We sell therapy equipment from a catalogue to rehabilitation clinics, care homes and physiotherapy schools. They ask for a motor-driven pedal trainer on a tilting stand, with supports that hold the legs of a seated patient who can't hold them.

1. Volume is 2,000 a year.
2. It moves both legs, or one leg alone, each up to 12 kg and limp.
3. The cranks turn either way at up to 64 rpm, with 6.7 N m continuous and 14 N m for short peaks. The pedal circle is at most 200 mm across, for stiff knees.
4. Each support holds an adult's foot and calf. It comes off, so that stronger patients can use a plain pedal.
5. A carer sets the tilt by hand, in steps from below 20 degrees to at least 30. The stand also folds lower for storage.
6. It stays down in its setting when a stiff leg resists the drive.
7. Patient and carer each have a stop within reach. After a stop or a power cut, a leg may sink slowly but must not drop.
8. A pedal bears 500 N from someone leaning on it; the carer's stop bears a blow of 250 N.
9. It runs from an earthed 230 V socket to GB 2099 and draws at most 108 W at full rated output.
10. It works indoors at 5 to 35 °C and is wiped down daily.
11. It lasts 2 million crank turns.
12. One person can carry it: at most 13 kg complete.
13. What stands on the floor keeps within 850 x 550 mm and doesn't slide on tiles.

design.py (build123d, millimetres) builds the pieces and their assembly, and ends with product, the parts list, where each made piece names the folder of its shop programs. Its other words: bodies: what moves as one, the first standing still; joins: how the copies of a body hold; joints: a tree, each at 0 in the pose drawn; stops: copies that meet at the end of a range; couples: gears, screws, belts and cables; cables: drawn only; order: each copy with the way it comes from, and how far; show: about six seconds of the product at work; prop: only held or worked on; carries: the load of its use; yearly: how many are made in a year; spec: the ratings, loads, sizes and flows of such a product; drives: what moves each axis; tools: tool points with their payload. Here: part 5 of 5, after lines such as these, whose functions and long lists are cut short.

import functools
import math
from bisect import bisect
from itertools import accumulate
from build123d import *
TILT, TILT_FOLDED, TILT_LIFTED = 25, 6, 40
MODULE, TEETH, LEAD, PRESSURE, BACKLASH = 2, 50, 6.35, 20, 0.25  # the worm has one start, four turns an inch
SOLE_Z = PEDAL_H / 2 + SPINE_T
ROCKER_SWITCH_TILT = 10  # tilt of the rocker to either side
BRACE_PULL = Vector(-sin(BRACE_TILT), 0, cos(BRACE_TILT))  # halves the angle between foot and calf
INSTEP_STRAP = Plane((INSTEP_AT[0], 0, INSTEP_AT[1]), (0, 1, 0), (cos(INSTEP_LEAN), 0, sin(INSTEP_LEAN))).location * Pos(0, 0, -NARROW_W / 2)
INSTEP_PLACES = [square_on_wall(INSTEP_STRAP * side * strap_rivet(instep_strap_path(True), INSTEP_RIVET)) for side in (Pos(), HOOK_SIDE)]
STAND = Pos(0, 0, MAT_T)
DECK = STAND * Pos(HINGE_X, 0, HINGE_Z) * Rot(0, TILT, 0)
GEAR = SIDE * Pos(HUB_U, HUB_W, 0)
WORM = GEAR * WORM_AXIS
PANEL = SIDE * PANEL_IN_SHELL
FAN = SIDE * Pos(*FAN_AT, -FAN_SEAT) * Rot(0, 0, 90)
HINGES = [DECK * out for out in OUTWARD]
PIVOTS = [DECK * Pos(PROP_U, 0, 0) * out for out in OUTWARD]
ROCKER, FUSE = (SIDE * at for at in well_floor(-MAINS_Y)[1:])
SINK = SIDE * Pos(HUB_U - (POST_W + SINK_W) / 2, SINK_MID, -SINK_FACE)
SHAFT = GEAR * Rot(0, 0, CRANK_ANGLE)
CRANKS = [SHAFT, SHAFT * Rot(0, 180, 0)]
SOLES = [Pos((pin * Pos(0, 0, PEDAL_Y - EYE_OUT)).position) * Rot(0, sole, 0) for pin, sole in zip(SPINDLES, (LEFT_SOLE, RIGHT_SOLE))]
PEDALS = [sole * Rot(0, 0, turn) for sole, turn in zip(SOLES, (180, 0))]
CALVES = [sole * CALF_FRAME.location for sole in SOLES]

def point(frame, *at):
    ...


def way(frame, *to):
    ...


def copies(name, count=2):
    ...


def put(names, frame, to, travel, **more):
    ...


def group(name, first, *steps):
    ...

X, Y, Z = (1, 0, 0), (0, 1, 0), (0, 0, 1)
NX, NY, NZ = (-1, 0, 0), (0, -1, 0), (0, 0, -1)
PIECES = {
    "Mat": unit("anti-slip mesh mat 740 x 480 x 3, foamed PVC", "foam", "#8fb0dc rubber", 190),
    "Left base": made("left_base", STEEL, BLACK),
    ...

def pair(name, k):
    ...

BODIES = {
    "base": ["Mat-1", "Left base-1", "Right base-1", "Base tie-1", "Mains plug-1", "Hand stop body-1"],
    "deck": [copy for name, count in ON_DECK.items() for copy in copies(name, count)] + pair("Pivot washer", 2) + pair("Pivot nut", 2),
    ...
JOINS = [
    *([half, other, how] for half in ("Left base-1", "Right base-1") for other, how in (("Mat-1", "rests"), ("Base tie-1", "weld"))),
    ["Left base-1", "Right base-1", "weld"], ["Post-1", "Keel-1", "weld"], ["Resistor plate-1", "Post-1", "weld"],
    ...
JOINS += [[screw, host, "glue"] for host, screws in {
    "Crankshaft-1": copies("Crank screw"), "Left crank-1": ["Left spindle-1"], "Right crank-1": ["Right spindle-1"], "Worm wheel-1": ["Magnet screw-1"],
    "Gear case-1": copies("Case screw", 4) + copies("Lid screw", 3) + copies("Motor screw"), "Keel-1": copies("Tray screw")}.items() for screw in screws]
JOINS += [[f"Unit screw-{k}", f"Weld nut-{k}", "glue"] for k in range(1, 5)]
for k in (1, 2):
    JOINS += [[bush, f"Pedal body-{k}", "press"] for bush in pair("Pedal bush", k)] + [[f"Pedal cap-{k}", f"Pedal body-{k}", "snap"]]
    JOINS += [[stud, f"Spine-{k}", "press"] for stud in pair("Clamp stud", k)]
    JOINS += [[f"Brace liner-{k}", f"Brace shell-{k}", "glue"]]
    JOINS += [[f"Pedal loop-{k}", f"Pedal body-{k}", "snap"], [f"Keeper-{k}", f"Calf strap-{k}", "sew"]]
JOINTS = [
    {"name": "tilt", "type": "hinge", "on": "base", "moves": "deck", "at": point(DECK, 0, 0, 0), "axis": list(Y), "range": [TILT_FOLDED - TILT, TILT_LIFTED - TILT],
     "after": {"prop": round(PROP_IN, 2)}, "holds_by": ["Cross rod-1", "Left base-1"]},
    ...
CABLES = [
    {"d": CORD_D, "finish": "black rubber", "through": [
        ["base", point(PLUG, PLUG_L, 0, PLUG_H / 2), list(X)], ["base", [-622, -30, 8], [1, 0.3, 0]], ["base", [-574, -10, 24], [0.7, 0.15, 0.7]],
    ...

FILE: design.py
def pedal_steps(k, side):
    """One pedal, built aside and screwed into the crank, then its brace, built aside and clamped on."""
    sole, pedal, calf = SOLES[k - 1], PEDALS[k - 1], CALVES[k - 1]
    inner_bush, outer_bush = pair("Pedal bush", k)
    return [
        group(f"{side} pedal", f"Pedal body-{k}",
              put(inner_bush, pedal, NY, 15), put(outer_bush, pedal, Y, 32), put(f"{side} spindle-1", pedal, NY, 110), put(f"Pedal washer-{k}", pedal, Y, 25),
              put(f"Pedal nut-{k}", pedal, Y, 25), put(f"Pedal loop-{k}", pedal, NZ, 45), put(f"Pedal cap-{k}", pedal, Y, 12)),
        put(f"@{side} pedal", pedal, Y, 22),
        group(f"{side} brace", f"Spine-{k}",
              put(pair("Clamp stud", k), sole, Z, 45),
              group(f"{side} boot", f"Brace shell-{k}", put([f"Ankle strap-{k}", f"Calf strap-{k}"], calf, Z, 220),
                    put(f"Toe hook strap-{k}", sole, NX, 100), put(f"Toe strap-{k}", sole, NX, 100), put(pair("Toe rivet", k), sole, Z, 12),
                    put(f"Instep hook strap-{k}", sole * INSTEP_STRAP, Y, 90), put(f"Instep strap-{k}", sole * INSTEP_STRAP, Y, 90),
                    *(put(rivet, sole * place, Z, 12) for rivet, place in zip(pair("Instep rivet", k), INSTEP_PLACES))),
              put(f"@{side} boot", sole, BRACE_PULL, 40), put(pair("Sole rivet", k), sole, Z, 12), put(pair("Calf rivet", k), calf, Y, 12),
              put(f"Keeper-{k}", calf, NY, 40), put(f"Brace liner-{k}", calf, Z, 330)),
        put(f"@{side} brace", sole, Z, 45), put(pair("Clamp block", k), sole, NZ, 40),
        {"put": [f"Clamp plate-{k}"], "path": [[18 * v for v in way(sole, *NZ)], [85 * v for v in way(sole, *NX)]]},
        put(pair("Clamp washer", k), sole, NZ, 15), put(pair("Clamp nut", k), sole, NZ, 15),
    ]


# The gear case takes 20 g of grease before its lid goes on; the grease is no piece
GEARBOX = group(
    "gearbox", "Gear case-1",
    put("Tip bush-1", WORM, Z, 105),
    group("shaft", "Crankshaft-1",
          put("Key-1", SHAFT, X, 10),
          group("wheel", "Worm wheel-1", put("Magnet-1", GEAR, Z, 12), put("Magnet screw-1", GEAR, Z, 18)),
          put("@wheel", GEAR, Z, 85), put("Circlip-1", GEAR, Z, 62),
          put(["Main bearing outer-1", "Main bearing inner-1"], GEAR, Z, 55), put(["Main bearing outer-2", "Main bearing inner-2"], GEAR, NZ, 55)),
    put("@shaft", GEAR, Z, 105), put("Gasket-1", GEAR, Z, 60), put("Gear lid-1", GEAR, Z, 62), put(copies("Lid screw", 3), GEAR, Z, 22),
    put("Hall switch-1", GEAR, Z, 22), put("Hall switch nut-1", GEAR, Z, 14),
    group("worm", "Worm-1", put(["Worm bearing outer-1", "Worm bearing inner-1"], WORM, Z, 22), put("Worm circlip-1", WORM, Z, 14)),
    put("@worm", WORM, Z, 100, lead=LEAD, at=point(WORM, 0, 0, 0)), put("Case circlip-1", WORM, Z, 20),
    put(["Motor body-1", "Motor rotor-1"], WORM, Z, 15), put(copies("Motor screw"), WORM, Z, 105))
CONTROLS = group(
    "controls", "Control panel-1",
    put("Lens-1", PANEL, Z, 5), put("Overlay-1", PANEL, Z, 5), put("Panel seal-1", PANEL, NZ, 22),
    group("control board", "Control board-1",
          put("Display-1", PANEL, Z, 5), put(["Encoder body-1", "Encoder shaft-1"], PANEL, Z, 8), put(["Key switch body-1", "Key switch button-1"], PANEL, Z, 8),
          put(["Key switch body-2", "Key switch button-2"], PANEL, Z, 8), put("Panel socket-2", PANEL, NZ, 5)),
    put("@control board", PANEL, NZ, 35), put(copies("Panel screw", 4), PANEL, NZ, 20), put("Knob-1", PANEL, Z, 12),
    put(["Stop button body-1", "Stop button head-1"], PANEL, Z, 14), put("Stop button nut-1", PANEL, NZ, 22), put("Stop button contacts-1", PANEL, NZ, 15),
    put("Hand stop socket-1", PANEL, NZ, 30), put("Hand stop socket nut-1", PANEL, Z, 10))
RIGHT_HALF = group(
    "right half", "Right shell-1",
    put(["Fan frame-1", "Fan rotor-1"], FAN, Z, 45), put(copies("Fan screw", 4), FAN, Z, 55),
    put(["Mains switch housing-1", "Mains switch rocker-1"], ROCKER, Z, 30), put("Fuse holder-1", FUSE, Z, 35),
    put(copies("Switch receptacle") + copies("Fuse receptacle"), FUSE, NZ, 40))
TRAINER = group(
    "trainer", "Keel-1",
    group("front bar", "Foot bar-1", put(pair("Weld nut", 1), DECK, Z, 20)), put("@front bar", DECK, NZ, 25),
    group("rear bar", "Foot bar-2", put(pair("Weld nut", 2), DECK, Z, 20)), put("@rear bar", DECK, NZ, 25),
    group("post", "Post-1", put(copies("Post sleeve", 4), DECK, Y, 25), put("Resistor plate-1", DECK, NX, 10)), put("@post", DECK, Y, 10),
    put("Earth stud-1", DECK, Z, 10), group("tray", "Tray-1", put(copies("Stand-off", 8), DECK, NZ, 15)), put("@tray", DECK, Z, 130), put(copies("Tray screw"), DECK, Z, 15),
    put("Braking resistor-1", SINK, Z, 60), put(copies("Resistor screw"), SINK, Z, 70), put("Power supply-1", DECK, Z, 10),
    group("drive board", "Drive board-1", put([*copies("Power socket"), "Panel socket-1", "Sensor socket-1", "Stop socket-1", "Fan socket-1", "Resistor socket-1"], DECK, Z, 5)), put("@drive board", DECK, Z, 120),
    put(copies("Board screw", 8), DECK, Z, 30), put("Earth washer-1", DECK, Z, 14), put(["Earth terminal-1", "Earth terminal sleeve-1"], DECK, Z, 14),
    put("Earth lock washer-1", DECK, Z, 14), put("Earth nut-1", DECK, Z, 14),
    GEARBOX, put("@gearbox", DECK, NY, 110), put(copies("Case screw", 4), DECK, Y, 35),
    RIGHT_HALF, put("@right half", DECK, Y, 85), put(copies("Keel screw") + copies("Post screw"), DECK, Y, 45),
    put("Cord boot-1", DECK, NY, 20), put("Cord grip-1", DECK, NY, 20), put(copies("Cord grip screw"), DECK, NY, 25),
    CONTROLS, put("@controls", DECK, NY, 80), {"put": copies("Cable tie"), "in_place": "tied"}, put("Left shell-1", DECK, NY, 85), put(copies("Shell screw", 9), DECK, NY, 65),
    put("Hub cover-1", DECK, NY, 30), put("Hub cover-2", DECK, Y, 30), put("Pod-1", DECK, Z, 300), put("Pod-2", DECK, Z, 300), put(copies("Pod screw", 4), DECK, NZ, 30),
    *(put([f"Foot pad-{k}", f"Foot pad washer-{k}"], DECK, NZ, 5) for k in range(1, 5)), put(copies("Pad screw", 4), DECK, NZ, 20),
    put(copies("Hat bracket"), DECK, NZ, 10), put(copies("Unit screw", 4), DECK, NZ, 55),
    *(put(name, at, Z, 25) for k, side, at in zip((1, 2), ("Left", "Right"), CRANKS) for name in (f"{side} crank-1", f"Crank washer-{k}", f"Crank screw-{k}", f"Crank cap-{k}")))


def pivot_steps(frames, first, screw, between):
    steps = [put(copies(between), STAND, Z, 30)]
    for k, at in enumerate(frames):
        steps += [put(f"{screw}-{k + 1}", at, Z, 25), put(f"Pivot washer-{first + k}", at, NZ, 14), put(f"Pivot nut-{first + k}", at, NZ, 14)]
    return steps


ORDER = [
    {"put": ["Mat-1"]},
    group("base", "Left base-1", put("Right base-1", STAND, Y, 10), put("Base tie-1", STAND, Z, 30)), put("@base", STAND, Z, 10),
    group("deck", "Left rail-1",
          put(copies("Cross member"), DECK, Y, 20), put("Right rail-1", DECK, Y, 20),
          group("props", "Cross rod-1", put("Prop-1", STAND, NY, 20), put("Prop-2", STAND, Y, 20)), put("@props", DECK, NZ, 40), *pivot_steps(PIVOTS, 3, "Prop screw", "Prop washer"),
          put("Handle-1", DECK, NX, 20), put(copies("Handle screw"), DECK, X, 40),
          TRAINER, put("@trainer", DECK, Z, 20), put(copies("Deck bolt", 4), DECK, NZ, 30),
          *({"put": [nut], "path": [[13 * v for v in way(DECK, *Z)], [40 * v for v in way(DECK, *(NX if k < 2 else X))]]} for k, nut in enumerate(copies("Deck nut", 4)))),
    put("@deck", STAND, Z, 40), *pivot_steps(HINGES, 1, "Hinge screw", "Hinge spacer"),
    *pedal_steps(1, "Left"), *pedal_steps(2, "Right"),
    put("Mains plug-1", STAND, Z, 10), put("Hand stop plug-1", PANEL, Z, 12), put(["Hand stop body-1", "Hand stop button-1"], STAND, Z, 10),
]

TURNS = 720
NEXT_NOTCH = (6.35, -15.11)  # tilt and prop with the rod one notch steeper
product = {
    "name": "Motorised lower limb rehabilitation trainer",
    "yearly": 2000,
    "pieces": PIECES,
    "bodies": BODIES,
    "joins": JOINS,
    "joints": JOINTS,
    "stops": [
        {"joint": "tilt", "at": TILT_FOLDED - TILT, "between": ["Cross rod-1", "Left base-1"]}, {"joint": "tilt", "at": TILT_LIFTED - TILT, "between": ["Left rail-1", "Left base-1"]},
        {"joint": "prop", "at": 48.3, "between": ["Cross rod-1", "Left rail-1"]}],
    "couples": [{"follows": "rotor", "drive": "crank", "ratio": -TEETH, "between": ["Worm-1", "Worm wheel-1"]}],
    # 0.21 N m x 50 x 0.64 efficiency (8.3 degrees of lead, 4.5 of friction) at 64 rpm; the peak is the drive board's 8 A limit.
    "drives": [{"joint": "crank", "by": ["Motor body-1", "Motor rotor-1"], "rated": 6.7, "peak": 14, "speed": 384}],
    "tools": [{"on": f"Brace shell-{k + 1}", "at": point(sole, 0, 0, SOLE_Z), "payload_kg": 12} for k, sole in enumerate(SOLES)],
    "cables": CABLES,
    "order": ORDER,
    "carries": [{"on": copies("Pedal body"), "newtons": 240}],
    "show": [
        {"move": {"tilt": NEXT_NOTCH[0] + 4, "prop": NEXT_NOTCH[1]}, "seconds": 0.8},
        {"move": {"tilt": NEXT_NOTCH[0], "mains switch": 2 * ROCKER_SWITCH_TILT, "speed knob": 60}, "seconds": 0.6},
        {"move": {"crank": TURNS, "left pedal": -TURNS, "right pedal": -TURNS}, "seconds": 3.4, "steady": True},
        {"move": {"crank": TURNS / 2, "left pedal": -TURNS / 2, "right pedal": -TURNS / 2}, "seconds": 1.7, "steady": True}],
    "spec": {
        "grams": 11000,
        "volts": 230, "watts": 108,  # drawn from the mains while the motor gives its 70 W
        "loads": [{"on": "Pedal body-1", "newtons": 500, "way": list(NZ)}, {"on": "Stop button body-1", "newtons": 250, "way": way(PANEL, *NZ)}]},
}
